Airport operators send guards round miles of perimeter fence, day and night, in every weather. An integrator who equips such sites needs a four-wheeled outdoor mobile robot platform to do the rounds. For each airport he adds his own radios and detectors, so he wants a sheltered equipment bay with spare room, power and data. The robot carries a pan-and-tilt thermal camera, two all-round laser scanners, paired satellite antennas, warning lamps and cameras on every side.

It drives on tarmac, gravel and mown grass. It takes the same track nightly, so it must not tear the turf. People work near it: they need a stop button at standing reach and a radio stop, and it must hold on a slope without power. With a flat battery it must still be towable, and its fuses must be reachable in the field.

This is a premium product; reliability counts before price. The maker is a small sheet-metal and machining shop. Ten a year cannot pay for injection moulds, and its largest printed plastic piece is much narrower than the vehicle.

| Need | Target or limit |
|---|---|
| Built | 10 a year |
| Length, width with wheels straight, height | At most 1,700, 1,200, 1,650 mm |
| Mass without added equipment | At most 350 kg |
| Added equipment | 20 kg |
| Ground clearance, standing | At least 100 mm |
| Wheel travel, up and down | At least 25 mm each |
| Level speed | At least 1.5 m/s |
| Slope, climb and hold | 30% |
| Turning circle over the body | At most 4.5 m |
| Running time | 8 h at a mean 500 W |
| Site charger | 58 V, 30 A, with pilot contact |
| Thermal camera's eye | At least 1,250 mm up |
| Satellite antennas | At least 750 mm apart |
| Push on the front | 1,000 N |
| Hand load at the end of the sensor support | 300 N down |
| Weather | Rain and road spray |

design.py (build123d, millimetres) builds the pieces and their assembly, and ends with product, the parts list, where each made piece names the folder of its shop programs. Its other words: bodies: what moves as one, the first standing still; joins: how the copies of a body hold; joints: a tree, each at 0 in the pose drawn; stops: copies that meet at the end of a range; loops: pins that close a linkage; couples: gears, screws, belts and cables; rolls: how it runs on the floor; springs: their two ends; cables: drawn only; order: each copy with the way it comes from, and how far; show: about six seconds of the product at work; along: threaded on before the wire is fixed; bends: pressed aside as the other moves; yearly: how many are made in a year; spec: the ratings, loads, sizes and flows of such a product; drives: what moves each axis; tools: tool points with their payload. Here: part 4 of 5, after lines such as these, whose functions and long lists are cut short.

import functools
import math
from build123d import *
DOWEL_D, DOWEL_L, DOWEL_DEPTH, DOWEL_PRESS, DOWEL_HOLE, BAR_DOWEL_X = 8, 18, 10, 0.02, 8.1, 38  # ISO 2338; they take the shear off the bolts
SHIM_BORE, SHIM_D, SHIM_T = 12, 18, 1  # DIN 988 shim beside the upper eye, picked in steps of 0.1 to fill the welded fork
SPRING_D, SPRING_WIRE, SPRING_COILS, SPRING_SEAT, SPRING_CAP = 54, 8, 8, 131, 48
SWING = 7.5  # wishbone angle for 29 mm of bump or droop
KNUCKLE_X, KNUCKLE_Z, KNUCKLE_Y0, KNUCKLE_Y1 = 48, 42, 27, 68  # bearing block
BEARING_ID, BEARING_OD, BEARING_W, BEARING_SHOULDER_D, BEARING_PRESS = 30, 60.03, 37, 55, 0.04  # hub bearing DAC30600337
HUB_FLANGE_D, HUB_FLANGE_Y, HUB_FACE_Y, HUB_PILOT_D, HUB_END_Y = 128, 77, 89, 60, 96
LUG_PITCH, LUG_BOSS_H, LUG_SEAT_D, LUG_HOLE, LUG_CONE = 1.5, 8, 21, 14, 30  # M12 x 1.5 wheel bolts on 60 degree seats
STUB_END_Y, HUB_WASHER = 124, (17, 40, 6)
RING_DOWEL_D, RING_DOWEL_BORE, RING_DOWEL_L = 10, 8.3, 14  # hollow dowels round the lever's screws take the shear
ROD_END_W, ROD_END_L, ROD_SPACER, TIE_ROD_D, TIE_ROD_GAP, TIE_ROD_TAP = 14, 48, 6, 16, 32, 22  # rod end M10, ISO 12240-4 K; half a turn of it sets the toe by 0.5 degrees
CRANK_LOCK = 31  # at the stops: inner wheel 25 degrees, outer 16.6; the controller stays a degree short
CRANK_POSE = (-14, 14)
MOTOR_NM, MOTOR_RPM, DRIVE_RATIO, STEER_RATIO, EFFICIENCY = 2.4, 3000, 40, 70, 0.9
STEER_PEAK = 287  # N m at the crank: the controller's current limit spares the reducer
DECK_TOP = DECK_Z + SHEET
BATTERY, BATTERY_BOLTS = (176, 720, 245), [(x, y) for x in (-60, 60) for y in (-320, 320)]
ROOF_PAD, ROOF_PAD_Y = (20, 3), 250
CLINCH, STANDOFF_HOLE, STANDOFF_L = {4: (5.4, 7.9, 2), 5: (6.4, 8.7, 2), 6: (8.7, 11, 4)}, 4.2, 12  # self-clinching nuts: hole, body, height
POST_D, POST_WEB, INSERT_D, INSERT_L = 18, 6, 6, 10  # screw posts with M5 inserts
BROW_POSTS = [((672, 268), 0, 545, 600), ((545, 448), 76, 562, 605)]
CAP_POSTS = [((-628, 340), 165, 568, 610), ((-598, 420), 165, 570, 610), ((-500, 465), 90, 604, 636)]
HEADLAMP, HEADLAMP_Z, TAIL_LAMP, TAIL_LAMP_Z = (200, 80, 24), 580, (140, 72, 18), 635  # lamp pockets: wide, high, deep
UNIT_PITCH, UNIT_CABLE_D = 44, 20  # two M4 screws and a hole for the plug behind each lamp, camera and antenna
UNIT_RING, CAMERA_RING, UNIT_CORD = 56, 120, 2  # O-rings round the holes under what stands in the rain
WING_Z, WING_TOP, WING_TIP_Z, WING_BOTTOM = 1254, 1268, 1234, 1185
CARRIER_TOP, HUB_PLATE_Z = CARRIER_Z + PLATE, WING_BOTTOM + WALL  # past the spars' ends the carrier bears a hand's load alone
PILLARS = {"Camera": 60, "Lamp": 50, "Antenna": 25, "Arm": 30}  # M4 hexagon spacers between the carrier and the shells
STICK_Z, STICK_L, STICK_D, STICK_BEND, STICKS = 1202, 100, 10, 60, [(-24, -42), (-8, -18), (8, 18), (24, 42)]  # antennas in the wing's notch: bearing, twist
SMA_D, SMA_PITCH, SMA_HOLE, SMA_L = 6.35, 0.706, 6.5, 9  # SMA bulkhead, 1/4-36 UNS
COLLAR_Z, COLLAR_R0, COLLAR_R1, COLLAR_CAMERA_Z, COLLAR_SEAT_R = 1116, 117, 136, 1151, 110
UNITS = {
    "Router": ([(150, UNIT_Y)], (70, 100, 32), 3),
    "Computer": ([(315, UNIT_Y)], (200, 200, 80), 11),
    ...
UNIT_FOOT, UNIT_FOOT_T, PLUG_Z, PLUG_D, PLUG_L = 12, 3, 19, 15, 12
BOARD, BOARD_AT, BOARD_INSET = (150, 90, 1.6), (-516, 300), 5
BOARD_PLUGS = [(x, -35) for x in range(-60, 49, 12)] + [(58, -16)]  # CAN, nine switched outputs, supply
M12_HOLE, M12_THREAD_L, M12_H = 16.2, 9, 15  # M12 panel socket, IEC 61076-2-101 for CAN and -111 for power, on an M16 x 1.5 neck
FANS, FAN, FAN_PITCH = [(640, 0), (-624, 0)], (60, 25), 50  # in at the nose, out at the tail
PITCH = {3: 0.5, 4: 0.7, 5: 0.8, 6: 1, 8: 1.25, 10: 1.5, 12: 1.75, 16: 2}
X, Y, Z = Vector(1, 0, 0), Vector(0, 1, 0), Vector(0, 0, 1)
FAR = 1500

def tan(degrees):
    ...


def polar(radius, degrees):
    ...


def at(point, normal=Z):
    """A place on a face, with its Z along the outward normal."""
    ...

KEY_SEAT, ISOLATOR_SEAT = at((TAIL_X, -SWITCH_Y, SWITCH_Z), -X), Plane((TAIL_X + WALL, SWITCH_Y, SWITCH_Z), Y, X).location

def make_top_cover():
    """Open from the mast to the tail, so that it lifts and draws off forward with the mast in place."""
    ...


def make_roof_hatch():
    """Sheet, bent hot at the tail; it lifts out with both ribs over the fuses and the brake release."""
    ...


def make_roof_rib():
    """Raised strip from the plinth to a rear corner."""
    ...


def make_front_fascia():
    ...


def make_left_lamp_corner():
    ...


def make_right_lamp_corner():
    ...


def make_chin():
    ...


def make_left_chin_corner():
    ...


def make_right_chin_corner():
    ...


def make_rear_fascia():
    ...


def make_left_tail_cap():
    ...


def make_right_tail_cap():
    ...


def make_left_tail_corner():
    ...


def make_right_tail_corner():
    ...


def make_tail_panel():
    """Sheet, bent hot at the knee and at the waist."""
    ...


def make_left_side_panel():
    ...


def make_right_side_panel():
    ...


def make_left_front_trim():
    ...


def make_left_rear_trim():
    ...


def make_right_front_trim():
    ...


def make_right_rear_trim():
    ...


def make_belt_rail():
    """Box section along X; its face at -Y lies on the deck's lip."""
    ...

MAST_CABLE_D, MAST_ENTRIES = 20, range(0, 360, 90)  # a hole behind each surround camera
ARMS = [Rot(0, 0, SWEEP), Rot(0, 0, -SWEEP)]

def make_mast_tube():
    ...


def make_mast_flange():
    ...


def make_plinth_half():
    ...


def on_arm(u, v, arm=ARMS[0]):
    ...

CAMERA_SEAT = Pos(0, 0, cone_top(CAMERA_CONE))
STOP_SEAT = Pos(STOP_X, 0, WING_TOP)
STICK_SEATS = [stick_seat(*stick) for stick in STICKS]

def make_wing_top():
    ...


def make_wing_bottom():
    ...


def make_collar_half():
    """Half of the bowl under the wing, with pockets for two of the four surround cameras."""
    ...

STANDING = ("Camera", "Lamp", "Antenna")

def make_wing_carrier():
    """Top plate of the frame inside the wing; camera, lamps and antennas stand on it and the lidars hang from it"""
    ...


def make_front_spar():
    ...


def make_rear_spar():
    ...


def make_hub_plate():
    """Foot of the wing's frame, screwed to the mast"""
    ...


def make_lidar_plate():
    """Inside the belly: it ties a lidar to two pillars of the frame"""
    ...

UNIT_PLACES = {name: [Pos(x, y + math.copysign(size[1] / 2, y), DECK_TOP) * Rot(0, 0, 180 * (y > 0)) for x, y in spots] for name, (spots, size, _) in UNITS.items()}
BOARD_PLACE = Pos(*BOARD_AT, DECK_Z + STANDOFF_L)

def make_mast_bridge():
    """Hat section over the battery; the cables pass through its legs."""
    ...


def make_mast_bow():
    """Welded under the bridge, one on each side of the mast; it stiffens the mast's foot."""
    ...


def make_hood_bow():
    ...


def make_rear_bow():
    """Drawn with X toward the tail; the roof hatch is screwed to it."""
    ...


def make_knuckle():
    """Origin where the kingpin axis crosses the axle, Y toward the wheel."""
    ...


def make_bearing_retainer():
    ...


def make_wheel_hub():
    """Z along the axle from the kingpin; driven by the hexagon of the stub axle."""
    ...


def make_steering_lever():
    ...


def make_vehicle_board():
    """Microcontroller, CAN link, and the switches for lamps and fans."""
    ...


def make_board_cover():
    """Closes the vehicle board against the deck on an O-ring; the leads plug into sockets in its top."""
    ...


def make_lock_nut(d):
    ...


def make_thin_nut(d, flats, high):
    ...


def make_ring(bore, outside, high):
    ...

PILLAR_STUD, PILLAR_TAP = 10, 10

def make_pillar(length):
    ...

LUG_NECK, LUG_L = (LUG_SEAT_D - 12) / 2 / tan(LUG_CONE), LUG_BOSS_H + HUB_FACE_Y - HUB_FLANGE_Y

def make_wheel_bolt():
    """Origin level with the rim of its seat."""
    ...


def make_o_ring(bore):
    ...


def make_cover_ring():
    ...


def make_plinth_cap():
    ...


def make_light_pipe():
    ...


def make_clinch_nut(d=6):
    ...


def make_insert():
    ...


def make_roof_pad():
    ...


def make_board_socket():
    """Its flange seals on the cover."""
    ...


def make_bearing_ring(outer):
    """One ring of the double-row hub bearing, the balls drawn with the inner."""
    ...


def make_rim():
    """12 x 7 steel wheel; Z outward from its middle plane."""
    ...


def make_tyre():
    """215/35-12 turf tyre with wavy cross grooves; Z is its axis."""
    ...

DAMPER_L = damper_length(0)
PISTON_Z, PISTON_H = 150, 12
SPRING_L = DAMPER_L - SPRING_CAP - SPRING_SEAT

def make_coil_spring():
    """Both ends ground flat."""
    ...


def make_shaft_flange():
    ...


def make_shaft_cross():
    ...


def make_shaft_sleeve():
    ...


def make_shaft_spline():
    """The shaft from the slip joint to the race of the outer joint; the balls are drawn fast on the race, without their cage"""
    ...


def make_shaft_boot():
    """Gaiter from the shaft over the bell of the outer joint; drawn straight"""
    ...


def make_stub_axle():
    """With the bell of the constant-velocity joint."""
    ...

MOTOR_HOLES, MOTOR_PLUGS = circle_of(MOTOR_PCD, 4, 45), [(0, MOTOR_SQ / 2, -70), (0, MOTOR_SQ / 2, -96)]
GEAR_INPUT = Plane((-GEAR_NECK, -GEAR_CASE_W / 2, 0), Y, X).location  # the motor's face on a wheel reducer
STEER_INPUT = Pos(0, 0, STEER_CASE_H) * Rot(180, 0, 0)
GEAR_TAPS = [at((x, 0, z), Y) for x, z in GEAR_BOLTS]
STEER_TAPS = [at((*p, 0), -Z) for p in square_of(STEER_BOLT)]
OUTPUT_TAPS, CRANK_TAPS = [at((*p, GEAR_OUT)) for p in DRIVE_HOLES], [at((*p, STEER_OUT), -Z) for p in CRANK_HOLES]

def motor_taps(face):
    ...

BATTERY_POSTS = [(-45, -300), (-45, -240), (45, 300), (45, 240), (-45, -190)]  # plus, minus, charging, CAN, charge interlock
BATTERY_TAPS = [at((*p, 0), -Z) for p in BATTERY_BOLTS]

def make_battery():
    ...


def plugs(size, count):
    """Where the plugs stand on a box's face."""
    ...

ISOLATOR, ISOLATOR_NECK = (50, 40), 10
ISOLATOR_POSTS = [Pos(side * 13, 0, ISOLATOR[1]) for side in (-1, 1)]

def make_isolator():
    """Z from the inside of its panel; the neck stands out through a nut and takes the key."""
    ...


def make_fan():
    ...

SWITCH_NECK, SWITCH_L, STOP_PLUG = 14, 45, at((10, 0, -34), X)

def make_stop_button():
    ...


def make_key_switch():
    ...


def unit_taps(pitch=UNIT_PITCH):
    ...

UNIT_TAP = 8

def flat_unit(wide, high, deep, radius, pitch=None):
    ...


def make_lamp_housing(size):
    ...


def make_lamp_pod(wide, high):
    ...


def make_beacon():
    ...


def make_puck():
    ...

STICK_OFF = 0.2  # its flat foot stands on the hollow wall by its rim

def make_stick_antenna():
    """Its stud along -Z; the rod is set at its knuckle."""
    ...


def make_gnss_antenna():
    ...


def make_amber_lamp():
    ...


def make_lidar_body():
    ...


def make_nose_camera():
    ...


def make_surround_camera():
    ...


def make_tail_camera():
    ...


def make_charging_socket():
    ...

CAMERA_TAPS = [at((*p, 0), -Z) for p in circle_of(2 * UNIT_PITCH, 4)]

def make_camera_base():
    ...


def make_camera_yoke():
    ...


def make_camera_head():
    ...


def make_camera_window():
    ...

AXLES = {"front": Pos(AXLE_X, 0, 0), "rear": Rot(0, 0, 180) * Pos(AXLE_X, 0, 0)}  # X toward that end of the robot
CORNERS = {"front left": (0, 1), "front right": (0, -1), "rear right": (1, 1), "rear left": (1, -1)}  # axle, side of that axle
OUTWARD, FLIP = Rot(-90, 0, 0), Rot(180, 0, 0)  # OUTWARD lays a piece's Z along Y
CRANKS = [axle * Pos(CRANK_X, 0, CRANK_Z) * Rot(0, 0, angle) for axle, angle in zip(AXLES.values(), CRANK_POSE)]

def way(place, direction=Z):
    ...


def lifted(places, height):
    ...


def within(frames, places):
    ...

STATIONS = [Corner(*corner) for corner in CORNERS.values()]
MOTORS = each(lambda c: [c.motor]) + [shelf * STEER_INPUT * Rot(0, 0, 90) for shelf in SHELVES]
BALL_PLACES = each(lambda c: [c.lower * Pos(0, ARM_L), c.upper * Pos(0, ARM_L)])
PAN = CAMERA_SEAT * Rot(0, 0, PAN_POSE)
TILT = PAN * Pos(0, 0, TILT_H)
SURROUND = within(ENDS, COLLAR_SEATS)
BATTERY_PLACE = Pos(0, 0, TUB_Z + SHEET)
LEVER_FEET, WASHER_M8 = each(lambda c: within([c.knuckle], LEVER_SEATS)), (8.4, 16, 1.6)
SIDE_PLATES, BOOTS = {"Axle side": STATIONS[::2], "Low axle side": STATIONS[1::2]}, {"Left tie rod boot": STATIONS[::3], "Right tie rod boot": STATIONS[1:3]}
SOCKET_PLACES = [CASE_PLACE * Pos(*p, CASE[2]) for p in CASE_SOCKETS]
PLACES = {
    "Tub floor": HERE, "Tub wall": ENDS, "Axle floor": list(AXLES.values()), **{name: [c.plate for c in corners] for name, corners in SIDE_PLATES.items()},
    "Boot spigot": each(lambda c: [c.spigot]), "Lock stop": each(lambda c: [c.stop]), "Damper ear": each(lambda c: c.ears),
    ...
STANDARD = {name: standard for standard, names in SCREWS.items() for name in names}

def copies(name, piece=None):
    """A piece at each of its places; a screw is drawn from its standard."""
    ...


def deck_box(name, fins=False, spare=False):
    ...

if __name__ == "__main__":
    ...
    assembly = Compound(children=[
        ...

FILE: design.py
        *copies("Coil spring", make_coil_spring()),  # Coil spring
        *copies("Damper screw"),  # Damper screw
        *copies("Damper shim", make_ring(SHIM_BORE, SHIM_D, SHIM_T)),  # Damper shim
        *copies("Damper bolt"),  # Damper bolt
        *copies("Damper nut", make_lock_nut(12)),  # Damper nut
        *copies("Knuckle", make_knuckle()),  # Knuckle
        *copies("Bearing outer ring", make_bearing_ring(True)),  # Bearing outer ring
        *copies("Bearing inner ring", make_bearing_ring(False)),  # Bearing inner ring
        *copies("Bearing retainer", make_bearing_retainer()),  # Bearing retainer
        *copies("Retainer screw"),  # Retainer screw
        *copies("Steering lever", make_steering_lever()),  # Steering lever
        *copies("Lever dowel", make_ring(RING_DOWEL_BORE, RING_DOWEL_D, RING_DOWEL_L)),  # Lever dowel
        *copies("Lever washer", make_ring(*WASHER_M8)),  # Lever washer
        *copies("Lever screw"),  # Lever screw
        *copies("Wheel hub", make_wheel_hub()),  # Wheel hub
        *copies("Axle washer", make_ring(*HUB_WASHER)),  # Axle washer
        *copies("Axle nut", make_lock_nut(16)),  # Axle nut
        *copies("Shaft flange", make_shaft_flange()),  # Shaft flange
        *copies("Shaft cross", make_shaft_cross()),  # Shaft cross
        *copies("Shaft sleeve", make_shaft_sleeve()),  # Shaft sleeve
        *copies("Shaft spline", make_shaft_spline()),  # Shaft spline
        *copies("Shaft boot", make_shaft_boot()),  # Shaft boot
        *copies("Stub axle", make_stub_axle()),  # Stub axle
        *copies("Shaft screw"),  # Shaft screw
        *copies("Rim", make_rim()),  # Rim
        *copies("Tyre", make_tyre()),  # Tyre
        *copies("Wheel bolt", make_wheel_bolt()),  # Wheel bolt
        *copies("Battery", make_battery()),  # Battery
        *copies("Battery screw"),  # Battery screw
        *deck_box("Router"),  # Router
        *deck_box("Computer", fins=True),  # Computer
        *deck_box("Network switch"),  # Network switch
        *deck_box("Drive controller", fins=True),  # Drive controller
        *deck_box("Steering controller", fins=True),  # Steering controller
        *deck_box("Navigation receiver"),  # Navigation receiver
        *deck_box("Radio stop receiver"),  # Radio stop receiver
        *deck_box("Fuse box", spare=True),  # Fuse box
        *deck_box("Contactor"),  # Contactor
        *deck_box("Converter 24 V", fins=True),  # Converter 24 V
        *deck_box("Converter 12 V", fins=True),  # Converter 12 V
        *deck_box("Safety relay"),  # Safety relay
        *deck_box("Brake release unit"),  # Brake release unit
        *copies("Isolator", make_isolator()),  # Isolator
        *copies("Box screw"),  # Box screw
        *copies("Fan", make_fan()),  # Fan
        *copies("Fan screw"),  # Fan screw
        *copies("Vehicle board", make_vehicle_board()),  # Vehicle board
        *copies("Board standoff", make_ring(3, STANDOFF_HOLE, STANDOFF_L)),  # Board standoff
        *copies("Board screw"),  # Board screw
        *copies("Board cover", make_board_cover()),  # Board cover
        *copies("Cover ring", make_cover_ring()),  # Cover ring
        *copies("CAN socket", make_board_socket()),  # CAN socket
        *copies("Board socket", make_board_socket()),  # Board socket
        *copies("Supply socket", make_board_socket()),  # Supply socket
        *copies("Board socket nut", make_thin_nut(16, 19, 3)),  # Board socket nut
        *copies("Cover screw"),  # Cover screw
        *copies("Light pipe", make_light_pipe()),  # Light pipe
        *copies("Stop button", make_stop_button()),  # Stop button
        *copies("Key switch", make_key_switch()),  # Key switch
        *copies("Switch nut", make_thin_nut(22, 27, 6)),  # Switch nut
        *copies("Charging socket", make_charging_socket()),  # Charging socket
        *copies("Socket screw"),  # Socket screw
        *copies("Belt rail", make_belt_rail()),  # Belt rail
        *copies("Rail screw"),  # Rail screw
        *copies("Left side panel", make_left_side_panel()),  # Left side panel
        *copies("Right side panel", make_right_side_panel()),  # Right side panel
        *copies("Trim screw"),  # Trim screw
        *copies("Left lamp corner", make_left_lamp_corner()),  # Left lamp corner
        *copies("Left chin corner", make_left_chin_corner()),  # Left chin corner
        *copies("Left tail cap", make_left_tail_cap()),  # Left tail cap
        *copies("Left tail corner", make_left_tail_corner()),  # Left tail corner
        *copies("Right lamp corner", make_right_lamp_corner()),  # Right lamp corner
        *copies("Right chin corner", make_right_chin_corner()),  # Right chin corner
        *copies("Right tail cap", make_right_tail_cap()),  # Right tail cap
        *copies("Right tail corner", make_right_tail_corner()),  # Right tail corner
        *copies("Left front trim", make_left_front_trim()),  # Left front trim
        *copies("Left rear trim", make_left_rear_trim()),  # Left rear trim
        *copies("Right front trim", make_right_front_trim()),  # Right front trim
        *copies("Right rear trim", make_right_rear_trim()),  # Right rear trim
        *copies("Top cover", make_top_cover()),  # Top cover
        *copies("Roof hatch", make_roof_hatch()),  # Roof hatch
        *copies("Roof hatch screw"),  # Roof hatch screw
        *copies("Roof hatch nut", make_clinch_nut(5)),  # Roof hatch nut
        *copies("Front fascia", make_front_fascia()),  # Front fascia
        *copies("Chin", make_chin()),  # Chin
        *copies("Rear fascia", make_rear_fascia()),  # Rear fascia
        *copies("Tail panel", make_tail_panel()),  # Tail panel
        *copies("Roof rib", make_roof_rib()),  # Roof rib
        *copies("Post insert", make_insert()),  # Post insert
        *copies("Post screw"),  # Post screw
        *copies("Headlamp", make_lamp_housing(HEADLAMP)),  # Headlamp
        *copies("Headlamp pod", make_lamp_pod(56, 52)),  # Headlamp pod
        *copies("Headlamp strip", flat_unit(54, 16, 8, 5)),  # Headlamp strip
        *copies("Corner lamp", make_lamp_pod(54, 66)),  # Corner lamp
        *copies("Headlamp screw"),  # Headlamp screw
        *copies("Tail lamp", make_lamp_housing(TAIL_LAMP)),  # Tail lamp
        *copies("Tail lens", flat_unit(54, 56, 7, 8)),  # Tail lens
        *copies("Tail lamp screw"),  # Tail lamp screw
        *copies("Nose camera", make_nose_camera()),  # Nose camera
        *copies("Nose camera screw"),  # Nose camera screw
        *copies("Tail camera", make_tail_camera()),  # Tail camera
        *copies("Tail camera screw"),  # Tail camera screw
        *copies("Beacon", make_beacon()),  # Beacon
        *copies("Radio antenna", make_puck()),  # Radio antenna
        *copies("Roof screw"),  # Roof screw
        *copies("Mast bridge", make_mast_bridge()),  # Mast bridge
        *copies("Mast bow", make_mast_bow()),  # Mast bow
        *copies("Hood bow", make_hood_bow()),  # Hood bow
        *copies("Rear bow", make_rear_bow()),  # Rear bow
        *copies("Bow screw"),  # Bow screw
        *copies("Roof pad", make_roof_pad()),  # Roof pad
        *copies("Bridge screw"),  # Bridge screw
        *copies("Bridge nut", make_clinch_nut()),  # Bridge nut
        *copies("Mast tube", make_mast_tube()),  # Mast tube
        *copies("Mast flange", make_mast_flange()),  # Mast flange
        *copies("Mast screw"),  # Mast screw
        *copies("Mast nut", make_clinch_nut()),  # Mast nut
        *copies("Plinth half", make_plinth_half()),  # Plinth half
        *copies("Plinth screw"),  # Plinth screw
        *copies("Plinth cap", make_plinth_cap()),  # Plinth cap
        *copies("Wing carrier", make_wing_carrier()),  # Wing carrier
        *copies("Front spar", make_front_spar()),  # Front spar
        *copies("Rear spar", make_rear_spar()),  # Rear spar
        *copies("Hub plate", make_hub_plate()),  # Hub plate
        *copies("Carrier screw"),  # Carrier screw
        *copies("Carrier nut", make_clinch_nut()),  # Carrier nut
        *copies("Wing top", make_wing_top()),  # Wing top
        *copies("Wing bottom", make_wing_bottom()),  # Wing bottom
        *copies("Arm screw"),  # Arm screw
        *copies("Camera pillar", make_pillar(PILLARS["Camera"])),  # Camera pillar
        *copies("Lamp pillar", make_pillar(PILLARS["Lamp"])),  # Lamp pillar
        *copies("Antenna pillar", make_pillar(PILLARS["Antenna"])),  # Antenna pillar
        *copies("Arm pillar", make_pillar(PILLARS["Arm"])),  # Arm pillar
        *copies("Pillar nut", make_clinch_nut(4)),  # Pillar nut
        *copies("Pillar screw"),  # Pillar screw
        *copies("Collar half", make_collar_half()),  # Collar half
        *copies("Collar screw"),  # Collar screw
        *copies("Surround camera", make_surround_camera()),  # Surround camera
        *copies("Surround camera screw"),  # Surround camera screw
        *copies("Amber lamp", make_amber_lamp()),  # Amber lamp
        *copies("GNSS antenna", make_gnss_antenna()),  # GNSS antenna
        *copies("Lidar body", make_lidar_body()),  # Lidar body
        *copies("Lidar window", make_ring(72, 80, 26)),  # Lidar window
        *copies("Lidar plate", make_lidar_plate()),  # Lidar plate
        *copies("Lidar screw"),  # Lidar screw
        *copies("Stick antenna", make_stick_antenna()),  # Stick antenna
        *copies("Antenna nut", make_thin_nut(SMA_D, 8, 2)),  # Antenna nut
        *copies("Unit ring", make_o_ring(UNIT_RING)),  # Unit ring
        *copies("Camera ring", make_o_ring(CAMERA_RING)),  # Camera ring
        *copies("Camera base", make_camera_base()),  # Camera base
        *copies("Camera yoke", make_camera_yoke()),  # Camera yoke
        *copies("Camera head", make_camera_head()),  # Camera head
        *copies("Camera window", make_camera_window()),  # Camera window
    ])


# ======== The product ========


def named(piece, share=None, of=4):
    """The copies of a piece, or those of one of its equal shares (a corner, an axle, a side)."""
    names = [f"{piece}-{k + 1}" for k in range(len(PLACES[piece]))]
    n = len(names) // of
    return names if share is None else names[share * n:(share + 1) * n]


def place_of(copy):
    piece, _, number = copy.rpartition("-")
    return PLACES[piece][int(number) - 1]


def xyz(v):
    return [round(c, 4) for c in (v.position if isinstance(v, Location) else v)]


def made(material, finish, *names):
    return {name: {"folder": name.lower().replace(" ", "_"), "material": material, "finish": finish} for name in names}


def bought(what, finish, grams, material="aluminium 6061-T6", threads=()):
    return {"bought": what, "finish": finish, "material": material, "grams": grams, "threads": list(threads)}


def thread(d, start, end, male=False, pitch=None):
    return {"male": male, "d": d, "pitch": pitch or PITCH[d], "from": xyz(start), "to": xyz(end)}


def taps(d, depth, places):
    return [thread(d, place, place * Pos(0, 0, -depth)) for place in places]


WHITE, GLOSS, BLACK, ANODISED, GOLD, STEEL = "#f1f2f3 paint", "#0c0c0e paint", "#1d1d1f paint", "black anodised aluminium", "#b09a52 paint", "steel C45"
MOTOR = "brushless servo motor 48 V 750 W 3000 rpm, with 24 V 4 N m spring brake, multi-turn absolute encoder and winding thermistor, IP65"
REDUCER = "right-angle planetary and bevel reducer 40:1, 200 N m, DIN 90 output flange, double-lip seal"
STEER_REDUCER = "planetary reducer 70:1, 300 N m, flange output, sealed"
SHAFT = "half shaft with a sealed universal joint and slip spline inboard, and a six-ball constant-velocity joint in its gaiter on the stub axle, 400 N m"
DAMPER = "coil-over damper 318 mm, with sleeved eye bushes, bump and rebound stops and a 54 N/mm spring of 160 mm free length"
JOINT, ROD_END = "spherical plain bearing 12x30x16, ISO 12240-1 K, PTFE lined", "rod end M10, ISO 12240-4 K, PTFE lined"
BEARING, WHEEL = "sealed double-row hub bearing DAC30600337, 30x60.03x37", "steel wheel 12x7, 4 on 101.6, with tubeless tyre 215/35-12"
HEADLAMP_UNIT, TAIL_UNIT = "LED headlamp cluster 12 V 24 W", "LED tail lamp 12 V 4 W"
CAMERA, LIDAR = "pan and tilt thermal camera 12 V 18 W, with its own geared motors and slip ring, IP66", "360 degree lidar 12 V 18 W, with sealed plug, IP68"
M12_KINDS = {"CAN socket": "4 A, A-coded, male", "Board socket": "12 A, T-coded, female", "Supply socket": "12 A, T-coded, male"}  # a lead fits only its own kind
LAMP_TAPS, UNIT_TAPS = taps(4, UNIT_TAP, unit_taps(2 * UNIT_PITCH)), taps(4, UNIT_TAP, unit_taps())

PIECES = {
    **made("aluminium 5052-H32", BLACK, "Tub floor", "Tub wall", "Axle floor", *SIDE_PLATES, "Lock stop", "Damper ear", "Steering shelf", "Axle hatch", "Deck", "Mast bridge", "Mast bow"),
    **made("aluminium 6061-T6", BLACK, "Boot spigot"),
    **made("aluminium 5052-H32", "aluminium", "Hood bow", "Rear bow", "Wing carrier", "Front spar", "Rear spar", "Hub plate", "Lidar plate"),
    **made("mild steel S235", BLACK, "Left bumper mount", "Right bumper mount", "Tail mount"),
    **made("mild steel S235", "#2a2b2e paint", "Bumper"),
    **made("structural steel S355", "zinc steel", "Steering lever", "Steering crank", "Bearing retainer"),
    **made("aluminium 6061-T6", ANODISED, "Pivot bar", "Lower wishbone", "Upper wishbone", "Knuckle"),
    **made("aluminium 6061-T6", GLOSS, "Mast tube", "Mast flange"),
    **made("aluminium 6063-T6", GLOSS, "Belt rail"),
    **made(STEEL, "zinc steel", "Wheel hub", "Tie rod"),
    **made("alloy steel 42CrMo4", "zinc steel", "Joint spacer", "Rod end spacer"),
    **made("stainless steel 303", "stainless steel", "Pivot sleeve"),
    **made("ASA", WHITE, "Top cover", "Roof hatch", "Left side panel", "Right side panel", "Tail panel", "Wing top", "Wing bottom"),
    **made("ASA", GLOSS, "Roof rib"),
    **made("PA12", WHITE, "Chin", "Left chin corner", "Right chin corner", "Left tail corner", "Right tail corner"),
    **made("PA12", GLOSS, "Front fascia", "Left lamp corner", "Right lamp corner", "Rear fascia", "Left tail cap", "Right tail cap", "Plinth half", "Collar half"),
    **made("PA12", BLACK, "Left front trim", "Right front trim", "Left rear trim", "Right rear trim"),
    **made("FR4", "green plastic", "Vehicle board"),
    **made("PA12", BLACK, "Board cover"),
    **{name: {"bought": standard, "finish": "blackened steel" if name in ("Roof hatch screw", "Bumper screw", "Plinth screw") else "zinc steel"} for name, standard in STANDARD.items()},
    **{name: {"bought": "CLINCH M6"} for name in ("Bumper nut", "Bridge nut", "Mast nut", "Carrier nut")},
    "Pillar nut": {"bought": "CLINCH M4"}, "Roof hatch nut": {"bought": "CLINCH M5"}, "Post insert": {"bought": f"INSERT M5x{INSERT_L}"},
    "Damper nut": {"bought": "ISO7040 M12"}, "Lever washer": {"bought": "ISO7089 M8"}, "Roof pad": {"bought": "FOOT {}x{}".format(*ROOF_PAD)},
    "Damper shim": bought(f"DIN 988 shim ring {SHIM_BORE} x {SHIM_D} x {SHIM_T}, thickness picked at assembly", "stainless steel", 1, "stainless steel 304"),
    "Lever dowel": bought("hardened hollow dowel 10 x 14, for M8", "steel", 3, "bearing steel 100Cr6"),
    "Wheel bolt": bought("wheel bolt M12x1.5 with 60 degree cone, 10.9", "blackened steel", 45, "alloy steel 42CrMo4", [thread(12, Z * -LUG_NECK, Z * -LUG_L, True, LUG_PITCH)]),
    "Pivot bush": bought("dry-running polymer flanged bush 16 x 18 x 21, ISO 3547", "dark grey plastic", 2, "PA6-GF30"),
    "Mount nut": {"bought": "ISO7040 M8"}, "Bar nut": {"bought": "ISO7040 M10"}, "Axle nut": {"bought": "ISO7040 M16"}, "Rod end nut": {"bought": "ISO4035 M10"},
    "Board standoff": {"bought": f"STANDOFF M3x{STANDOFF_L}"},
    **{f"{name} pillar": bought(f"hexagon spacer M4 x {length}, male and female", "zinc steel", round(0.3 * length), "free-cutting steel 11SMnPb30", [thread(4, Z * length, Z * (length + PILLAR_STUD), True), thread(4, Z * 0, Z * PILLAR_TAP)]) for name, length in PILLARS.items()},
    **{name: bought("steering gaiter, 54 and 16 mm ends, 60 to 200 long", "black rubber", 75, "rubber EPDM") for name in BOOTS},
    "Boot clip": bought("worm-drive hose clip 50 to 70", "stainless steel", 20, "stainless steel 304"),
    "Deck grommet": bought("grommet for a 28 mm hole", "black rubber", 3, "rubber EPDM"), "Mast grommet": bought("grommet for a 20 mm hole", "black rubber", 2, "rubber EPDM"),
    "Carrier grommet": bought("grommet for a 70 mm hole", "black rubber", 9, "rubber EPDM"),
    "Harness grommet": bought("grommet for a 70 mm hole", "black rubber", 9, "rubber EPDM"), "Plinth cap": bought("push-in cap for an M5 counterbore", "#0c0c0e plastic", 0.3, "TPE"),
    "Unit ring": {"bought": f"ORING {UNIT_RING}x{UNIT_CORD}", "material": "rubber EPDM"}, "Camera ring": {"bought": f"ORING {CAMERA_RING}x{UNIT_CORD}", "material": "rubber EPDM"},
    "Cover ring": bought("O-ring 162 x 3, 50 Shore", "black rubber", 4, "rubber EPDM"), "Light pipe": bought("panel light pipe 5 x 46", "clear", 1, "PC"),
    **{name: {"bought": f"ISO2338 {DOWEL_D}x{DOWEL_L}"} for name in ("Bar dowel", "Crank dowel")},
    "Joint circlip": {**bought("DIN 472 circlip 30 x 1.2", "stainless steel", 2, "stainless spring steel 301"), "flexible": True},
    "Axle washer": bought("DIN 7349 heavy washer M16, yellow zinc", GOLD, 49, STEEL),
    "Motor housing": bought(MOTOR, BLACK, 750), "Motor stator": bought(MOTOR, "copper", 1300, "copper"), "Motor rotor": bought(MOTOR, "steel", 950, STEEL),
    "Motor brake": bought(MOTOR, "zinc steel", 600, STEEL), "Motor encoder": bought(MOTOR, "black plastic", 100, "PA6-GF30"),
    "Reducer case": bought(REDUCER, "aluminium", 4300, threads=taps(8, 16, GEAR_TAPS) + taps(6, 14, motor_taps(GEAR_INPUT))),
    "Reducer input": bought(REDUCER, "steel", 600, STEEL), "Reducer output": bought(REDUCER, "steel", 2100, STEEL, taps(8, 14, OUTPUT_TAPS)),
    "Steering reducer case": bought(STEER_REDUCER, "aluminium", 2000, threads=taps(8, 16, STEER_TAPS) + taps(6, 14, motor_taps(STEER_INPUT))),
    "Steering reducer input": bought(STEER_REDUCER, "steel", 350, STEEL), "Steering reducer output": bought(STEER_REDUCER, "steel", 1400, STEEL, taps(8, 14, CRANK_TAPS)),
    "Shaft flange": bought(SHAFT, GOLD, 680, STEEL), "Shaft cross": bought(SHAFT, "steel", 150, STEEL), "Shaft sleeve": bought(SHAFT, BLACK, 540, STEEL), "Shaft spline": bought(SHAFT, BLACK, 600, STEEL),
    "Shaft boot": bought(SHAFT, "black rubber", 50, "rubber CR"),
    "Stub axle": bought(SHAFT, "zinc steel", 700, "alloy steel 42CrMo4", [thread(16, Z * HUB_END_Y, Z * STUB_END_Y, True)]),
    "Damper body": bought(DAMPER, BLACK, 560), "Damper rod": bought(DAMPER, "chrome", 330, STEEL), "Coil spring": bought(DAMPER, BLACK, 520, "spring steel"),
    "Joint ring": bought(JOINT, "steel", 33, "bearing steel 100Cr6"), "Joint ball": bought(JOINT, "chrome", 25, "bearing steel 100Cr6"),
    "Rod end": bought(ROD_END, "zinc steel", 48, STEEL, [thread(10, X * 19, X * ROD_END_L, True)]), "Rod end ball": bought(ROD_END, "chrome", 17, "bearing steel 100Cr6"),
    "Bearing outer ring": bought(BEARING, "steel", 200, "bearing steel 100Cr6"), "Bearing inner ring": bought(BEARING, "steel", 220, "bearing steel 100Cr6"),
    "Rim": bought(WHEEL, GLOSS, 5000, "steel DC01"), "Tyre": bought(WHEEL, "black rubber", 4800, "rubber NR"),
    "Battery": bought("LiFePO4 battery 51.2 V 100 Ah, IP67, with 125 A fuse, protection board, thermistors, charge gauge on CAN, fused charge input with pilot, interlock contact and shrouded terminals", "dark grey paint", 45000, "steel DC01", taps(8, 16, BATTERY_TAPS)),
    "Router": bought("LTE and Wi-Fi router 12 V 7 W, IP67", "grey paint", 350),
    "Computer": bought("rugged computer 24 V 120 W, with CAN, Ethernet and six camera inputs, IP67", BLACK, 4200),
    "Network switch": bought("eight-port Ethernet switch 12 V 5 W, with fused 12 V sensor outputs, two of its ports spare and capped, IP67", "grey paint", 550),
    "Drive controller": bought("dual brushless motor controller 48 V 2 x 60 A, with CAN, safe torque off and brake outputs with an outside release input, IP65", "aluminium", 1700),
    "Steering controller": bought("dual servo controller 48 V 2 x 40 A, with CAN, safe torque off and brake outputs, IP65", "aluminium", 900),
    "Navigation receiver": bought("dual-antenna GNSS receiver with inertial unit 12 V 3 W, IP67", "dark red paint", 250),
    "Radio stop receiver": bought("safety radio stop receiver 24 V 2 W, IP66", "yellow plastic", 200, "ABS"),
    "Fuse box": bought("fuse box 58 V, with branch fuses, bus bars and a capped spare outlet fused at 5 A, IP66", "black plastic", 1300, "PBT-GF30 V0"),
    "Contactor": bought("sealed contactor 48 V 250 A with precharge, 24 V coil", "black plastic", 600, "PBT-GF30 V0"),
    "Converter 24 V": bought("DC-DC converter 48 V to 24 V 300 W, with two outputs fused at 10 A, IP67", "aluminium", 750),
    "Converter 12 V": bought("DC-DC converter 48 V to 12 V 240 W, with two outputs fused at 10 A, IP67", "aluminium", 750),
    "Safety relay": bought("two-channel safety relay 24 V 3 W, with delayed outputs and reset, IP67", "yellow plastic", 300, "PA6 V0"),
    "Brake release unit": bought("24 V 2.5 Ah stand-by supply with its own charger, fuse, protection board and thermistor, and a switched output, IP65", "grey plastic", 900, "PC-ABS V0"),
    "Isolator": bought("battery isolator switch 48 V 200 A, with removable key and shrouded terminals, IP67", "black plastic", 220, "PBT-GF30 V0", [thread(22, Z * -ISOLATOR_NECK, Z * 0, True, 1)]),
    "Fan": bought("fan 12 V 3 W, 60 x 25, with guard, IP68", "black plastic", 70, "PBT-GF30"),
    "Stop button": bought("emergency stop button 22 mm, two break contacts, IP65", "red plastic", 60, "PA6", [thread(22, Z * -SWITCH_NECK, Z * 0, True, 1)]),
    "Key switch": bought("key switch 22 mm, three positions, IP66", "black plastic", 60, "PA6", [thread(22, Z * -SWITCH_NECK, Z * 0, True, 1)]),
    "Switch nut": bought("ring nut M22x1", "black plastic", 4, "PA6", [thread(22, Z * 0, Z * 6, False, 1)]),
    **{name: bought(f"M12 panel socket {kind}, with seal and pigtail, IP67", "chrome", 16, "brass C360", [thread(16, Z * 0, Z * -M12_THREAD_L, True, 1.5)]) for name, kind in M12_KINDS.items()},
    "Board socket nut": bought("lock nut M16x1.5", "chrome", 3, "brass C360", [thread(16, Z * 0, Z * 3, False, 1.5)]),
    "Charging socket": bought("capped charging socket 58 V 30 A, with pilot contact, IP67", "black plastic", 110, "PA6-GF30", UNIT_TAPS),
    "Headlamp": bought(HEADLAMP_UNIT, GLOSS, 380, threads=LAMP_TAPS), "Headlamp pod": bought(HEADLAMP_UNIT, "#ffffff plastic", 30, "PC"),
    "Headlamp strip": bought(HEADLAMP_UNIT, "#ffffff plastic", 10, "PC"), "Corner lamp": bought(HEADLAMP_UNIT, "#55585e plastic", 35, "PC"),
    "Tail lamp": bought(TAIL_UNIT, GLOSS, 150, threads=LAMP_TAPS), "Tail lens": bought(TAIL_UNIT, "#e0261c plastic", 25, "PC"),
    "Beacon": bought("blue LED beacon 12 V 6 W", "#2f8fff plastic", 180, "PC", UNIT_TAPS),
    "Amber lamp": bought("amber LED flasher 12 V 5 W", "#f0901c plastic", 110, "PC", UNIT_TAPS),
    "Radio antenna": bought("LTE puck antenna", "#2b2c30 plastic", 300, "ASA", UNIT_TAPS),
    "Stick antenna": bought("hinged Wi-Fi stick antenna on an SMA bulkhead", "black plastic", 14, "TPU", [thread(SMA_D, Z * 0, Z * -SMA_L, True, SMA_PITCH)]),
    "Antenna nut": bought("SMA bulkhead nut 1/4-36", "brass", 0.4, "brass C360", [thread(SMA_D, Z * 0, Z * 2, False, SMA_PITCH)]),
    "GNSS antenna": bought("multi-band GNSS antenna 5 V, IP67", "#f1f2f3 plastic", 400, "ASA", UNIT_TAPS),
    "Lidar body": bought(LIDAR, "aluminium", 420, threads=UNIT_TAPS), "Lidar window": bought(LIDAR, "#0c0c0e plastic", 30, "PC"),
    "Nose camera": bought("wide-angle dome camera 12 V 2 W", GLOSS, 120, threads=UNIT_TAPS),
    "Tail camera": bought("reversing camera 12 V 3 W", BLACK, 350, threads=UNIT_TAPS),
    "Surround camera": bought("fisheye camera 12 V 2 W, with sealed plug, IP67", "#26272b paint", 35, threads=taps(4, UNIT_TAP, unit_taps(UNIT_PITCH / 2))),
    "Camera base": bought(CAMERA, WHITE, 600, threads=taps(4, UNIT_TAP, CAMERA_TAPS)), "Camera yoke": bought(CAMERA, WHITE, 1300), "Camera head": bought(CAMERA, WHITE, 750),
    "Camera window": bought(CAMERA, "#2e3033 plastic", 50, "glass"),
}

BODIES, JOINTS, LOOPS, COUPLES, STOPS, SPRINGS, DRIVES, JOINS = {"chassis": ["Deck-1"]}, [], [], [], [], [], [], []


def link(body, parts, joint, kind, on, place, axis, **more):
    """A body, and the joint that carries it."""
    BODIES[body] = parts
    JOINTS.append({"name": joint, "type": kind, "on": on, "moves": body, "at": xyz(place), "axis": xyz(axis), **more})


def copy_at(pieces, corner):
    """The copy that stands at a corner, of a piece that comes in two forms."""
    return next(f"{name}-{corners.index(corner) + 1}" for name, corners in pieces.items() if corner in corners)


def geared_motor(joint, number, reducer, copy, ratio):
    """The rotor behind a driven joint, and that joint's ratings."""
    motor, rotor, shaft = MOTORS[number - 1], f"Motor rotor-{number}", f"{reducer} input-{copy}"
    link(f"{joint} rotor", [rotor, shaft], f"{joint} motor", "hinge", "chassis", motor, way(motor))
    COUPLES.append({"follows": f"{joint} motor", "drive": joint, "ratio": ratio, "between": [shaft, f"{reducer} output-{copy}"], "unit": True})
    torque = round(MOTOR_NM * ratio * EFFICIENCY)
    DRIVES.append({"joint": joint, "by": [f"Motor housing-{number}", rotor], "rated": torque, "peak": min(2 * torque, STEER_PEAK), "speed": round(6 * MOTOR_RPM / ratio), "brake": True})


for k, end in enumerate(AXLES):
    inner_ends = [named(piece, corner)[0] for corner in (2 * k, 2 * k + 1) for piece in ("Rod end ball", "Rod end spacer", "Rod end screw")]
    parts = [f"Steering reducer output-{k + 1}", f"Steering crank-{k + 1}", f"Crank dowel-{k + 1}", *named("Crank screw", k, 2), *inner_ends]
    link(f"{end} crank", parts, f"{end} steering", "hinge", "chassis", CRANKS[k], Z, range=[-CRANK_LOCK - CRANK_POSE[k], CRANK_LOCK - CRANK_POSE[k]])
    STOPS += [{"joint": f"{end} steering", "at": sense * CRANK_LOCK - CRANK_POSE[k], "between": [f"Steering crank-{k + 1}", stop]} for sense, stop in zip((1, -1), named("Lock stop", k, 2))]
    geared_motor(f"{end} steering", k + 5, "Steering reducer", k + 1, STEER_RATIO)
    JOINS.append([f"Crank dowel-{k + 1}", f"Steering reducer output-{k + 1}", "press"])

for k, (name, c) in enumerate(zip(CORNERS, STATIONS)):
    own = lambda *pieces: [copy for piece in pieces for copy in named(piece, k)]
    bushes, rings, plate, boot, lift = own("Pivot bush"), own("Joint ring"), copy_at(SIDE_PLATES, c), copy_at(BOOTS, c), c.end * c.side
    left = lambda direction: direction * c.out.Y  # wheels turn forward about +Y
    link(f"{name} lower arm", own("Lower wishbone") + bushes[:2] + rings[:1] + own("Joint circlip")[:1] + own("Damper screw"), f"{name} suspension", "hinge", "chassis", c.lower, lift, range=[-SWING, SWING])
    link(f"{name} upper arm", own("Upper wishbone") + bushes[2:] + rings[1:] + own("Joint circlip")[1:], f"{name} upper pivot", "hinge", "chassis", c.bars[1], lift)
    parts = own("Knuckle", "Bearing outer ring", "Bearing retainer", "Retainer screw", "Steering lever", "Lever dowel", "Lever washer", "Lever screw", "Joint ball", "Joint spacer", "Joint screw")
    parts += [own(piece)[1] for piece in ("Rod end ball", "Rod end spacer", "Rod end screw")]
    link(f"{name} knuckle", parts, f"{name} kingpin", "ball", f"{name} lower arm", BALL_PLACES[2 * k], Z)
    LOOPS.append({"type": "ball", "between": [f"{name} upper arm", f"{name} knuckle"], "at": xyz(BALL_PLACES[2 * k + 1]), "axis": xyz(Z)})
    link(f"{name} tie rod", own("Tie rod", "Rod end", "Rod end nut"), f"{name} tie rod end", "ball", f"{list(AXLES)[k // 2]} crank", c.crank_ball, Z)
    LOOPS.append({"type": "ball", "between": [f"{name} tie rod", f"{name} knuckle"], "at": xyz(c.lever_ball), "axis": xyz(Z)})
    link(f"{name} damper rod", own("Damper rod"), f"{name} damper eye", "hinge", "chassis", c.damper * Pos(0, 0, DAMPER_L), lift)
    link(f"{name} damper", own("Damper body", "Coil spring"), f"{name} damper stroke", "slide", f"{name} damper rod", c.damper * Pos(0, 0, PISTON_Z), way(c.damper))
    LOOPS.append({"between": [f"{name} damper", f"{name} lower arm"], "at": xyz(c.damper), "axis": xyz(lift)})
    STOPS += [{"joint": f"{name} suspension", "at": angle, "between": own("Damper body", "Damper rod")} for angle in (-SWING, SWING)]
    SPRINGS.append({"copy": own("Coil spring")[0], "from": [f"{name} damper", xyz(c.damper * Pos(0, 0, SPRING_SEAT))], "to": [f"{name} damper rod", xyz(c.damper * Pos(0, 0, SPRING_SEAT + SPRING_L))]})
    parts = own("Wheel hub", "Bearing inner ring", "Stub axle", "Axle washer", "Axle nut", "Rim", "Tyre", "Wheel bolt")
    link(f"{name} wheel", parts, f"{name} hub", "hinge", f"{name} knuckle", c.hub * Pos(0, 0, KNUCKLE_Y1 - BEARING_W / 2), left(way(c.hub)))
    link(f"{name} output", own("Reducer output", "Shaft flange", "Shaft screw"), f"{name} drive", "hinge", "chassis", c.gear, Y)
    link(f"{name} inner cross", own("Shaft cross"), f"{name} inner yoke", "hinge", f"{name} output", c.inner, Z)
    link(f"{name} shaft sleeve", own("Shaft sleeve"), f"{name} sleeve yoke", "hinge", f"{name} inner cross", c.inner, X)
    link(f"{name} shaft spline", own("Shaft spline", "Shaft boot"), f"{name} slip", "slide", f"{name} shaft sleeve", c.inner * Pos(0, 0, 80), c.out)
    LOOPS.append({"type": "ball", "between": [f"{name} shaft spline", f"{name} wheel"], "at": xyz(c.outer), "axis": xyz(Z)})
    COUPLES.append({"follows": f"{name} drive", "drive": f"{name} hub", "ratio": 1, "between": own("Shaft spline", "Stub axle")})  # the balls keep shaft and hub in step
    geared_motor(f"{name} drive", k + 1, "Reducer", k + 1, DRIVE_RATIO)
    arms = own("Lower wishbone", "Upper wishbone")
    JOINS += [[bush, arms[n // 2], "press"] for n, bush in enumerate(bushes)] + [[ring, arm, "press"] for ring, arm in zip(rings, arms)]
    JOINS += [[*own("Bearing outer ring", "Knuckle"), "press"], [*own("Bearing inner ring", "Wheel hub"), "press"]]
    JOINS += [[dowel, own("Pivot bar")[n // 2], "press"] for n, dowel in enumerate(own("Bar dowel"))]
    JOINS += [[dowel, *own("Knuckle"), "press"] for dowel in own("Lever dowel")] + [[boot, other, "clamp"] for other in own("Boot spigot", "Boot clip")]
    JOINS += [[plate, other, "weld"] for other in (f"Axle floor-{k // 2 + 1}", f"Steering shelf-{k // 2 + 1}", f"Tub wall-{k // 2 + 1}", "Deck-1", *own("Boot spigot", "Lock stop", "Damper ear"))]  # TIG
    JOINS += [[ear, "Deck-1", "weld"] for ear in own("Damper ear")]  # TIG

link("camera yoke", ["Camera yoke-1"], "camera pan", "hinge", "chassis", PAN * Pos(0, 0, 14), Z)
link("camera head", ["Camera head-1", "Camera window-1"], "camera tilt", "hinge", "camera yoke", TILT, -way(TILT, Y), range=[-90, 90])
DRIVES += [
    {"joint": "camera pan", "by": ["Camera base-1", "Camera yoke-1"], "rated": 1, "peak": 2, "speed": 60},
    {"joint": "camera tilt", "by": ["Camera yoke-1", "Camera head-1"], "rated": 0.6, "peak": 1.2, "speed": 40},
]

JOINS += [[f"Tub wall-{n}", other, "weld"] for n in (1, 2) for other in ("Tub floor-1", f"Axle floor-{n}", "Deck-1")]  # TIG
JOINS += [["Mast tube-1", flange, "weld"] for flange in named("Mast flange")]  # TIG
JOINS += [[bow, "Mast bridge-1", "weld"] for bow in named("Mast bow")] + [[f"{spar} spar-1", plate, "weld"] for spar in ("Front", "Rear") for plate in ("Wing carrier-1", "Hub plate-1")]  # TIG
JOINS += [[pad, f"Mast bow-{2 - n // 2}", "glue"] for n, pad in enumerate(named("Roof pad"))]  # self-adhesive
POST_OWNERS = ["Front fascia"] * 2 + ["Rear fascia"] * 2 + ["Left lamp corner", "Right lamp corner"] * len(BROW_POSTS) + ["Left tail cap", "Right tail cap"] * len(CAP_POSTS)
JOINS += [[insert, f"{owner}-1", "press"] for insert, owner in zip(named("Post insert"), POST_OWNERS)]  # set hot
JOINS += [[rib, "Roof hatch-1", "glue"] for rib in named("Roof rib")] + [["Tail panel-1", "Tail mount-1", "glue"]]  # polyurethane panel adhesive
JOINS.append(["Light pipe-1", "Board cover-1", "glue"])  # sealant
JOINS += [[cap, f"Plinth half-{2 - n // 2}", "press"] for n, cap in enumerate(named("Plinth cap"))]
JOINS += [[nut, f"{side} bumper mount-1", "press"] for n, side in enumerate(("Right", "Left")) for nut in named("Bumper nut", n, 2)]
LENSES = {"Headlamp pod": "Headlamp", "Headlamp strip": "Headlamp", "Corner lamp": "Headlamp", "Tail lens": "Tail lamp", "Lidar window": "Lidar body"}  # bonded by their makers
JOINS += [[copy, f"{housing}-{n + 1}", "glue"] for piece, housing in LENSES.items() for n in (0, 1) for copy in named(piece, n, 2)] + [["Camera window-1", "Camera head-1", "glue"]]
CLINCHED = {"Bridge nut": "Deck-1", "Board standoff": "Deck-1", "Mast nut": "Mast bridge-1", "Carrier nut": "Hub plate-1", "Pillar nut": "Wing carrier-1", "Roof hatch nut": "Rear bow-1"}
JOINS += [[copy, sheet, "press"] for piece, sheet in CLINCHED.items() for copy in named(piece)]  # self-clinching, like the bumper's nuts: the sheet flows into their groove


def put(parts, direction=None, travel=300):
    return [{"put": parts, **({"from": xyz(direction), "travel": travel} if direction else {})}]

def run_in(parts, travel=70, sense=1):
    """Screws, nuts and rings, each along its own axis."""
    by_way = {}
    for copy in parts:
        by_way.setdefault(tuple(xyz(way(place_of(copy)) * sense)), []).append(copy)
    return [step for direction, some in by_way.items() for step in put(some, direction, travel)]


def reach_in(parts, lift, aside):
    """Screws and nuts with no straight way: brought from the side, then run in along their axis."""
    return [{"put": [copy], "path": [xyz(way(place_of(copy)) * lift), xyz(aside(place_of(copy).position))]} for copy in parts]


upward = lambda point: Z * (800 - point.Z)
outward = lambda point: Vector(point.X, point.Y).normalized() * 800


def group(name, steps, direction=None, travel=300, path=None):
    """A subassembly built on the bench, then fitted."""
    return [{"group": name, "steps": steps}, {"put": [f"@{name}"], "path": [xyz(move) for move in path]} if path else put([f"@{name}"], direction, travel)[0]]


def gear_motor_steps(reducer, copy, number):
    motor = [f"Motor {piece}-{number}" for piece in ("housing", "stator", "rotor", "brake", "encoder")]
    return put([f"{reducer} {piece}-{copy}" for piece in ("case", "input", "output")]) + put(motor, -way(MOTORS[number - 1]), 60) + run_in(named("Motor screw", number - 1, 6), 170)


def fitted(base, units, screws, rings=()):
    """A panel with the inserts in its posts, and its lamps, cameras or antennas, each screwed from behind."""
    inserts = [insert for insert, owner in zip(named("Post insert"), POST_OWNERS) if base == f"{owner}-1"]
    return put([base]) + run_in([*inserts, *rings], 20) + [step for unit in units for step in put(unit, way(place_of(unit[0])), 60)] + run_in(screws, 15)


def side_plate_steps(k, direction, travel):
    c = STATIONS[k]
    bench = put([copy_at(SIDE_PLATES, c)]) + put(named("Boot spigot", k) + named("Damper ear", k), c.out, 40) + put(named("Lock stop", k), -c.out, 40)
    return group(f"{list(CORNERS)[k]} side plate", bench, direction, travel)


def chassis_steps():
    steps = put(["Tub floor-1"])
    for k, axle in enumerate(AXLES.values()):
        end = way(axle, X)
        steps += put([f"Tub wall-{k + 1}"], end) + side_plate_steps(2 * k, end, 520) + put([f"Steering shelf-{k + 1}"], Z, 320)
        steps += side_plate_steps(2 * k + 1, STATIONS[2 * k + 1].out, 420) + put([f"Axle floor-{k + 1}"], end, 520)
    return steps + put(["Deck-1"], Z) + run_in(named("Bridge nut"), 20) + run_in(named("Board standoff"), 20, -1) + run_in(named("Deck grommet"), 20)


def rod_end_steps(k, n, direction):
    """The inner (0) or outer (1) rod end of a corner, with its lock nut."""
    end, ball, nut = (named(piece, k)[n] for piece in ("Rod end", "Rod end ball", "Rod end nut"))
    return group(f"{end} with its nut", put([end, ball]) + put([nut], way(place_of(end), X), 40), direction, 40)


def axle_steps(k, end):
    """Pivot bars, drives and steering of one axle."""
    toward, steps = way(AXLES[end], X), []
    for n in (2 * k, 2 * k + 1):
        out = STATIONS[n].out
        for b, bar in enumerate(named("Pivot bar", n)):
            steps += group(f"{bar} with dowels", put([bar]) + run_in(named("Bar dowel", n)[2 * b:2 * b + 2], 20), out, 450)
        steps += run_in(named("Bar bolt", n), 450) + reach_in(named("Bar nut", n), 25, upward)
        steps += group(f"{list(CORNERS)[n]} drive unit", gear_motor_steps("Reducer", n + 1, n + 1), path=[out * -28, Z * 130, toward * 25 - out * 23, Z * 300])
        steps += run_in(named("Reducer screw", n))
    steps += group(f"{end} steering unit", gear_motor_steps("Steering reducer", k + 1, k + 5) + run_in([f"Crank dowel-{k + 1}"], 20), Z, 340) + run_in(named("Shelf screw", k, 2), 30)
    bench = put([f"Steering crank-{k + 1}"])
    for n in (2 * k, 2 * k + 1):
        spacer, screw = (named(piece, n)[:1] for piece in ("Rod end spacer", "Rod end screw"))
        bench += run_in(spacer, 20) + rod_end_steps(n, 0, way(STATIONS[n].crank_ball)) + run_in(screw, 35)
    steps += group(f"{end} crank with rod ends", bench, path=[Z * -9, toward * -14, Z * -120]) + run_in(named("Crank screw", k, 2), 30)
    return steps


def corner_steps(k, name, c):
    own = lambda *pieces: [copy for piece in pieces for copy in named(piece, k)]
    axle, rod = way(c.hub), way(c.tie, X)
    steps = put(own("Shaft flange", "Shaft cross", "Shaft sleeve", "Shaft spline", "Shaft boot", "Stub axle"), c.out, 420)
    steps += reach_in(own("Shaft screw"), 25, lambda point: c.end * math.copysign(240, (point - c.inner.position).dot(c.end)))
    for n, arm in enumerate(own("Lower wishbone", "Upper wishbone")):
        joint = [own("Joint ring")[n], own("Joint ball")[n]]
        bench = put([arm]) + run_in(own("Pivot bush")[2 * n:2 * n + 2], 26, -1) + put(joint, -way(place_of(arm)), 30) + run_in([own("Joint circlip")[n]], 20, -1)
        steps += group(f"{name} {('lower', 'upper')[n]} wishbone", bench, c.out, 420)
    steps += reach_in(own("Pivot sleeve"), -32, lambda point: c.out * 420 + Z * 120) + run_in(own("Pivot screw"), 52)
    steps += [{"put": own("Damper body", "Damper rod", "Coil spring"), "path": [xyz(c.out * 33), xyz(c.end * 300)]}] + run_in(own("Damper screw"), 57)
    steps += put(own("Damper shim"), c.out, 40) + run_in(own("Damper bolt"), 62) + run_in(own("Damper nut"), 20)  # jointing paste keeps the shim until the bolt is through
    steps += group(f"{name} gaiter", put([copy_at(BOOTS, c)]) + put(own("Boot clip"), -c.out, 20), c.out, 420)
    steps += group(f"{name} track rod", put(own("Tie rod")) + rod_end_steps(k, 1, rod), rod, 520)
    bench = put(own("Knuckle")) + put(own("Bearing outer ring", "Bearing inner ring"), axle, 60) + put(own("Bearing retainer"), axle, 30) + run_in(own("Retainer screw"), 20)
    bench += put(own("Wheel hub"), axle, 60) + run_in(own("Lever dowel"), 20) + put(own("Steering lever"), -Z, 40) + run_in(own("Lever washer"), 20) + run_in(own("Lever screw"), 40)
    steps += run_in(own("Joint spacer"), 15, -1) + group(f"{name} upright", bench, axle, 200) + run_in(own("Joint screw"), 45)
    return steps + put(own("Rod end spacer")[1:], c.end, 40) + run_in(own("Rod end screw")[1:], 35) + run_in(own("Axle washer")) + run_in(own("Axle nut"))


def bay_steps():
    """End brackets, flanks, everything on the deck, and the mast."""
    steps = group("left bumper bracket", fitted("Left bumper mount-1", [["Charging socket-1"]], named("Socket screw")) + run_in(named("Bumper nut", 1, 2), 15), X)
    steps += group("right bumper bracket", put(["Right bumper mount-1"]) + run_in(named("Bumper nut", 0, 2), 15), X)
    steps += put(["Tail mount-1"], -X)
    steps += run_in(named("Mount bolt"), 30) + run_in(named("Mount nut"), 20)
    for n, (side, out) in enumerate((("Left", Y), ("Right", -Y))):
        steps += put([f"Belt rail-{n + 1}"], out) + put([f"{side} side panel-1"], out) + put([f"{side} front trim-1", f"{side} rear trim-1"], out)
    steps += reach_in(named("Rail screw") + named("Trim screw"), 130, upward) + put(["Battery-1"], Z, 480) + run_in(named("Battery screw"))
    steps += put([copy for piece in (*UNITS, "Fan", "Vehicle board") for copy in named(piece)], Z, 150) + run_in(named("Box screw") + named("Fan screw") + named("Board screw"), 120)
    cover = put(["Board cover-1"]) + put(["Light pipe-1"], Z, 50) + run_in([copy for piece in M12_KINDS for copy in named(piece)], 20) + run_in(named("Board socket nut"), 20)
    steps += put(["Cover ring-1"], Z, 150) + group("board cover", cover, Z, 150) + run_in(named("Cover screw"), 120)
    tube = put(["Mast tube-1"]) + put(["Mast flange-1"], -Z, 30) + put(["Mast flange-2"], Z, 30) + run_in(named("Mast grommet"), 20)
    bridge = put(["Mast bridge-1"]) + put(named("Mast bow"), -Z, 240) + run_in(named("Mast nut") + ["Harness grommet-1"], 240) + put(named("Roof pad"), Z, 20)
    return steps + group("mast on its bridge", bridge + group("mast", tube, Z, 50) + reach_in(named("Mast screw"), 40, outward), Z) + run_in(named("Bridge screw"))


def body_steps():
    """The bay is closed once the wing's leads are plugged in."""
    steps = put(["Hood bow-1"], Z) + group("rear bow", put(["Rear bow-1"]) + run_in(named("Roof hatch nut"), 20), Z) + run_in(named("Bow screw"))
    steps += [{"put": ["Top cover-1"], "path": [xyz(Z * 130), xyz(X * FAR)]}]
    steps += put(["Plinth half-1"], X) + put(["Plinth half-2"], -X) + run_in(named("Plinth screw")) + run_in(named("Plinth cap"), 20)
    steps += group("tail band", fitted("Rear fascia-1", [["Key switch-1"], ["Isolator-1"]], []) + run_in(named("Switch nut")[1:], 50), -X)
    for n, side in enumerate(("Left", "Right")):
        own = lambda *pieces: [copy for piece in pieces for copy in named(piece, n, 2)]
        steps += group(f"{side} lamp".lower(), fitted(f"{side} lamp corner-1", [own("Headlamp", "Headlamp pod", "Headlamp strip", "Corner lamp")], own("Headlamp screw")), X, 400)
        steps += group(f"{side} tail lamp".lower(), fitted(f"{side} tail cap-1", [own("Tail lamp", "Tail lens")], own("Tail lamp screw")), -X, 450)
        steps += [{"put": [f"{side} chin corner-1"], "path": [xyz(Z * -12), xyz(Y * (8 if n else -8)), xyz(Z * -110), xyz(X * 400)]}] + put([f"{side} tail corner-1"], -X)
    steps += group("nose", fitted("Front fascia-1", [["Nose camera-1"]], named("Nose camera screw"), ["Unit ring-3"]), X)
    steps += put(["Chin-1"], X) + run_in(named("Post screw"), 30) + group("tail", fitted("Tail panel-1", [["Tail camera-1"]], named("Tail camera screw")), -X)
    lid = fitted("Roof hatch-1", [["Beacon-1"], ["Radio antenna-1"]], named("Roof screw"), named("Unit ring")[:2]) + put(named("Roof rib"), Z, 30)
    steps += group("roof hatch", lid, Z, 150) + run_in(named("Roof hatch screw"))
    return steps + put(["Bumper-1"], X) + run_in(named("Bumper screw"))


def wing_steps():
    camera = [f"Camera {piece}-1" for piece in ("base", "yoke", "head", "window")]
    pillars = lambda names: [copy for name in names for copy in named(f"{name} pillar")]
    crown = fitted("Wing top-1", [camera, named("Amber lamp"), named("GNSS antenna"), ["Stop button-1"]], [], named("Unit ring")[3:7] + ["Camera ring-1"])
    crown += run_in(["Switch nut-1"], 50) + put(pillars(STANDING), -Z, 80)
    lidars = [[f"Lidar body-{n}", f"Lidar window-{n}"] for n in (1, 2)]
    bench = put(["Hub plate-1"]) + run_in(named("Carrier nut"), 20) + put(["Front spar-1", "Rear spar-1"], Z, 30) + put(["Wing carrier-1"], Z, 30)
    bench += run_in(named("Pillar nut") + ["Carrier grommet-1"], 20) + put(pillars(["Arm"]), -Z, 20) + group("wing crown", crown, Z, 80) + run_in(named("Pillar screw"))
    sticks = [{"put": [copy], "path": [xyz(way(place_of(copy)) * 11), xyz(Z * -200)]} for copy in named("Stick antenna")] + run_in(named("Antenna nut"), 15)
    belly = fitted("Wing bottom-1", lidars, [], named("Unit ring")[7:]) + put(named("Lidar plate"), Z, 60) + run_in(named("Lidar screw"), 15)
    bench += group("wing belly", belly + sticks, -Z, 100) + run_in(named("Arm screw"))
    steps = group("wing", bench, Z, 150) + reach_in(named("Carrier screw"), 120, outward)
    for n in (0, 1):
        half = fitted(f"Collar half-{n + 1}", [[copy] for copy in named("Surround camera", n, 2)], named("Surround camera screw", n, 2))
        steps += group(f"collar {n + 1}", half, path=[Z * -100, Vector(polar(900, 45 + 180 * n))])
    return steps + reach_in(named("Collar screw"), 100, outward)


ORDER = chassis_steps()
ORDER += [step for k, end in enumerate(AXLES) for step in axle_steps(k, end)]
ORDER += [step for k, (name, c) in enumerate(zip(CORNERS, STATIONS)) for step in corner_steps(k, name, c)]
ORDER += put(named("Axle hatch"), -Z, 50) + run_in(named("Hatch screw"), 30) + bay_steps() + wing_steps() + body_steps()
ORDER += [step for k, c in enumerate(STATIONS) for step in put([f"Rim-{k + 1}", f"Tyre-{k + 1}"], way(c.hub)) + run_in(named("Wheel bolt", k), 100)]


def port(name, number, copy=0):
    """The tip of a plug on a box, Z along its cable."""
    return UNIT_PLACES[name][copy] * at(plugs(*UNITS[name][1:])[number], Y) * Pos(0, 0, PLUG_L)


def cable(kind, start, end, tier, *via):
    """A cable between two plugs. It rises to its tier and passes the (x, y) places there; an (x, y, z) place leads it off the tier."""
    (d, finish), radius = kind, BEND * kind[0]

    def leave(place, neighbour):
        stub = place.position + way(place) * (radius + 1)
        if len(neighbour) > 2:
            return [place.position, stub]
        if abs(way(place).Z) > 0.9:
            return [place.position, Vector(stub.X, stub.Y, tier)]
        return [place.position, stub] + [Vector(stub.X, stub.Y, tier)] * (abs(tier - stub.Z) > 2 * radius)

    ends = via or [()]
    corners = leave(start, ends[0]) + [Vector(*(*p, tier)[:3]) for p in via] + leave(end, ends[-1])[::-1]
    headings = [(b - a).normalized() for a, b in zip(corners, corners[1:])]
    through = [(corners[0], headings[0])]
    for corner, a, b in zip(corners[1:], headings, headings[1:]):
        if (leg := radius * tan(a.get_angle(b) / 2)) > 0.5:
            through += [(corner - a * leg, a), (corner + b * leg, b)]
    return {"d": d, "finish": finish, "through": [["chassis", xyz(p), xyz(heading)] for p, heading in through + [(corners[-1], headings[-1])]]}


BEND = 3.5  # bend radius in cable diameters
MAIN, RETURN, POWER = (10, "red rubber"), (10, "black rubber"), (12, "orange rubber")  # 25 mm2; 25 mm2; 2 x 6 mm2
CHARGE, FEED, MOTOR_LEAD = (10, "black rubber"), (8, "orange rubber"), (10, "orange rubber")  # 2 x 4 mm2 with a pilot pair; 2 x 2.5 mm2; 3 x 2.5 mm2 with a brake pair
SIGNAL, DATA, LAMP_LEAD = (6, "grey rubber"), (6, "blue rubber"), (4, "black rubber")  # supply cores of 1 mm2 in SIGNAL and LAMP_LEAD
COAX, VIDEO = (5, "black rubber"), (3, "black rubber")
back = lambda seat: seat * FLIP
plus, minus, charge, gauge, interlock = (BATTERY_PLACE * Pos(*p, BATTERY[2] + PLUG_L) for p in BATTERY_POSTS)
board, isolator = lifted(SOCKET_PLACES, M12_H), lifted(within([ISOLATOR_SEAT], ISOLATOR_POSTS), PLUG_L)
motor_plugs = [[motor * at(p, Y) * Pos(0, 0, PLUG_L) for p in MOTOR_PLUGS] for motor in MOTORS]
fans = [at((x - math.copysign(FAN[0] / 2, x), y + 20, DECK_TOP + 12), X * -x) for x, y in FANS]


def wheel_cable(kind, number, socket, tier, *via):
    """From a wheel motor up through its axle box to that axle's controller."""
    k, end = kind is SIGNAL, number // 2
    plug = motor_plugs[number][k]
    riser = ((1 - 2 * end) * (168 - 22 * k), plug.position.Y)
    return cable(kind, plug, port("Drive controller", socket, end), tier, (*riser, 420), riser, *via)


def arm_cable(kind, seat, v, socket, tier, *via):
    """Along an arm of the wing, v off its middle, and down the mast."""
    arm, z, u = ARMS[seat.position.Y < 0], CARRIER_TOP + 7.8, math.hypot(seat.position.X, seat.position.Y)
    return cable(kind, back(seat), socket, tier, *[(*on_arm(*p, arm), z) for p in ((u, 0), (u - 70, v), (16, v))], on_arm(16, v, arm), *via)


def collar_cable(k, tier, *via):
    """From a surround camera through the wall of the mast."""
    foot = polar(28, MAST_ENTRIES[k])
    return cable(VIDEO, back(SURROUND[k]), port("Computer", 4 + k), tier, (*foot, COLLAR_CAMERA_Z), foot, *via)


def stick_cable(k, tier, *via):
    """The four antenna leads rise in the notch, cross the carrier to the mast, and end in one four-way plug."""
    rank, z = (2, 1, -1, -2)[k], CARRIER_TOP + 9
    rise, foot = (-126, math.copysign(10, rank) + 10 * rank), (-26, 4.5 * rank)
    start, socket = back(STICK_SEATS[k] * Pos(0, 0, STICK_OFF - SMA_L)), Pos(3.2 * (1.5 - k), 0) * port("Router", 2)
    return cable(VIDEO, start, socket, tier, (*rise, STICK_Z + 6), (*rise, z), (*foot, z), foot, *via)


def camera_cable(tier, *via):
    """From the pan and tilt camera down the middle of the mast."""
    return cable(DATA, back(CAMERA_SEAT), port("Network switch", 5), tier, (0, 0, WING_Z), (0, 0), *via)


def stop_cable(tier, *via):
    """From the stop button up under the camera's cone, and down the mast."""
    foot, z = (17, 17), WING_TOP + 14
    return cable(SIGNAL, STOP_SEAT * STOP_PLUG, port("Safety relay", 6), tier, (-72, 14, z), (*foot, z), foot, *via)


def pigtail(k):
    """From a socket in the board's cover down to its plug on the board."""
    ends = SOCKET_PLACES[k] * Pos(0, 0, -M12_THREAD_L), BOARD_PLACE * Pos(*BOARD_PLUGS[k], BOARD[2])
    return {"d": 3, "finish": "black rubber", "through": [["chassis", xyz(end), xyz(-Z)] for end in ends]}
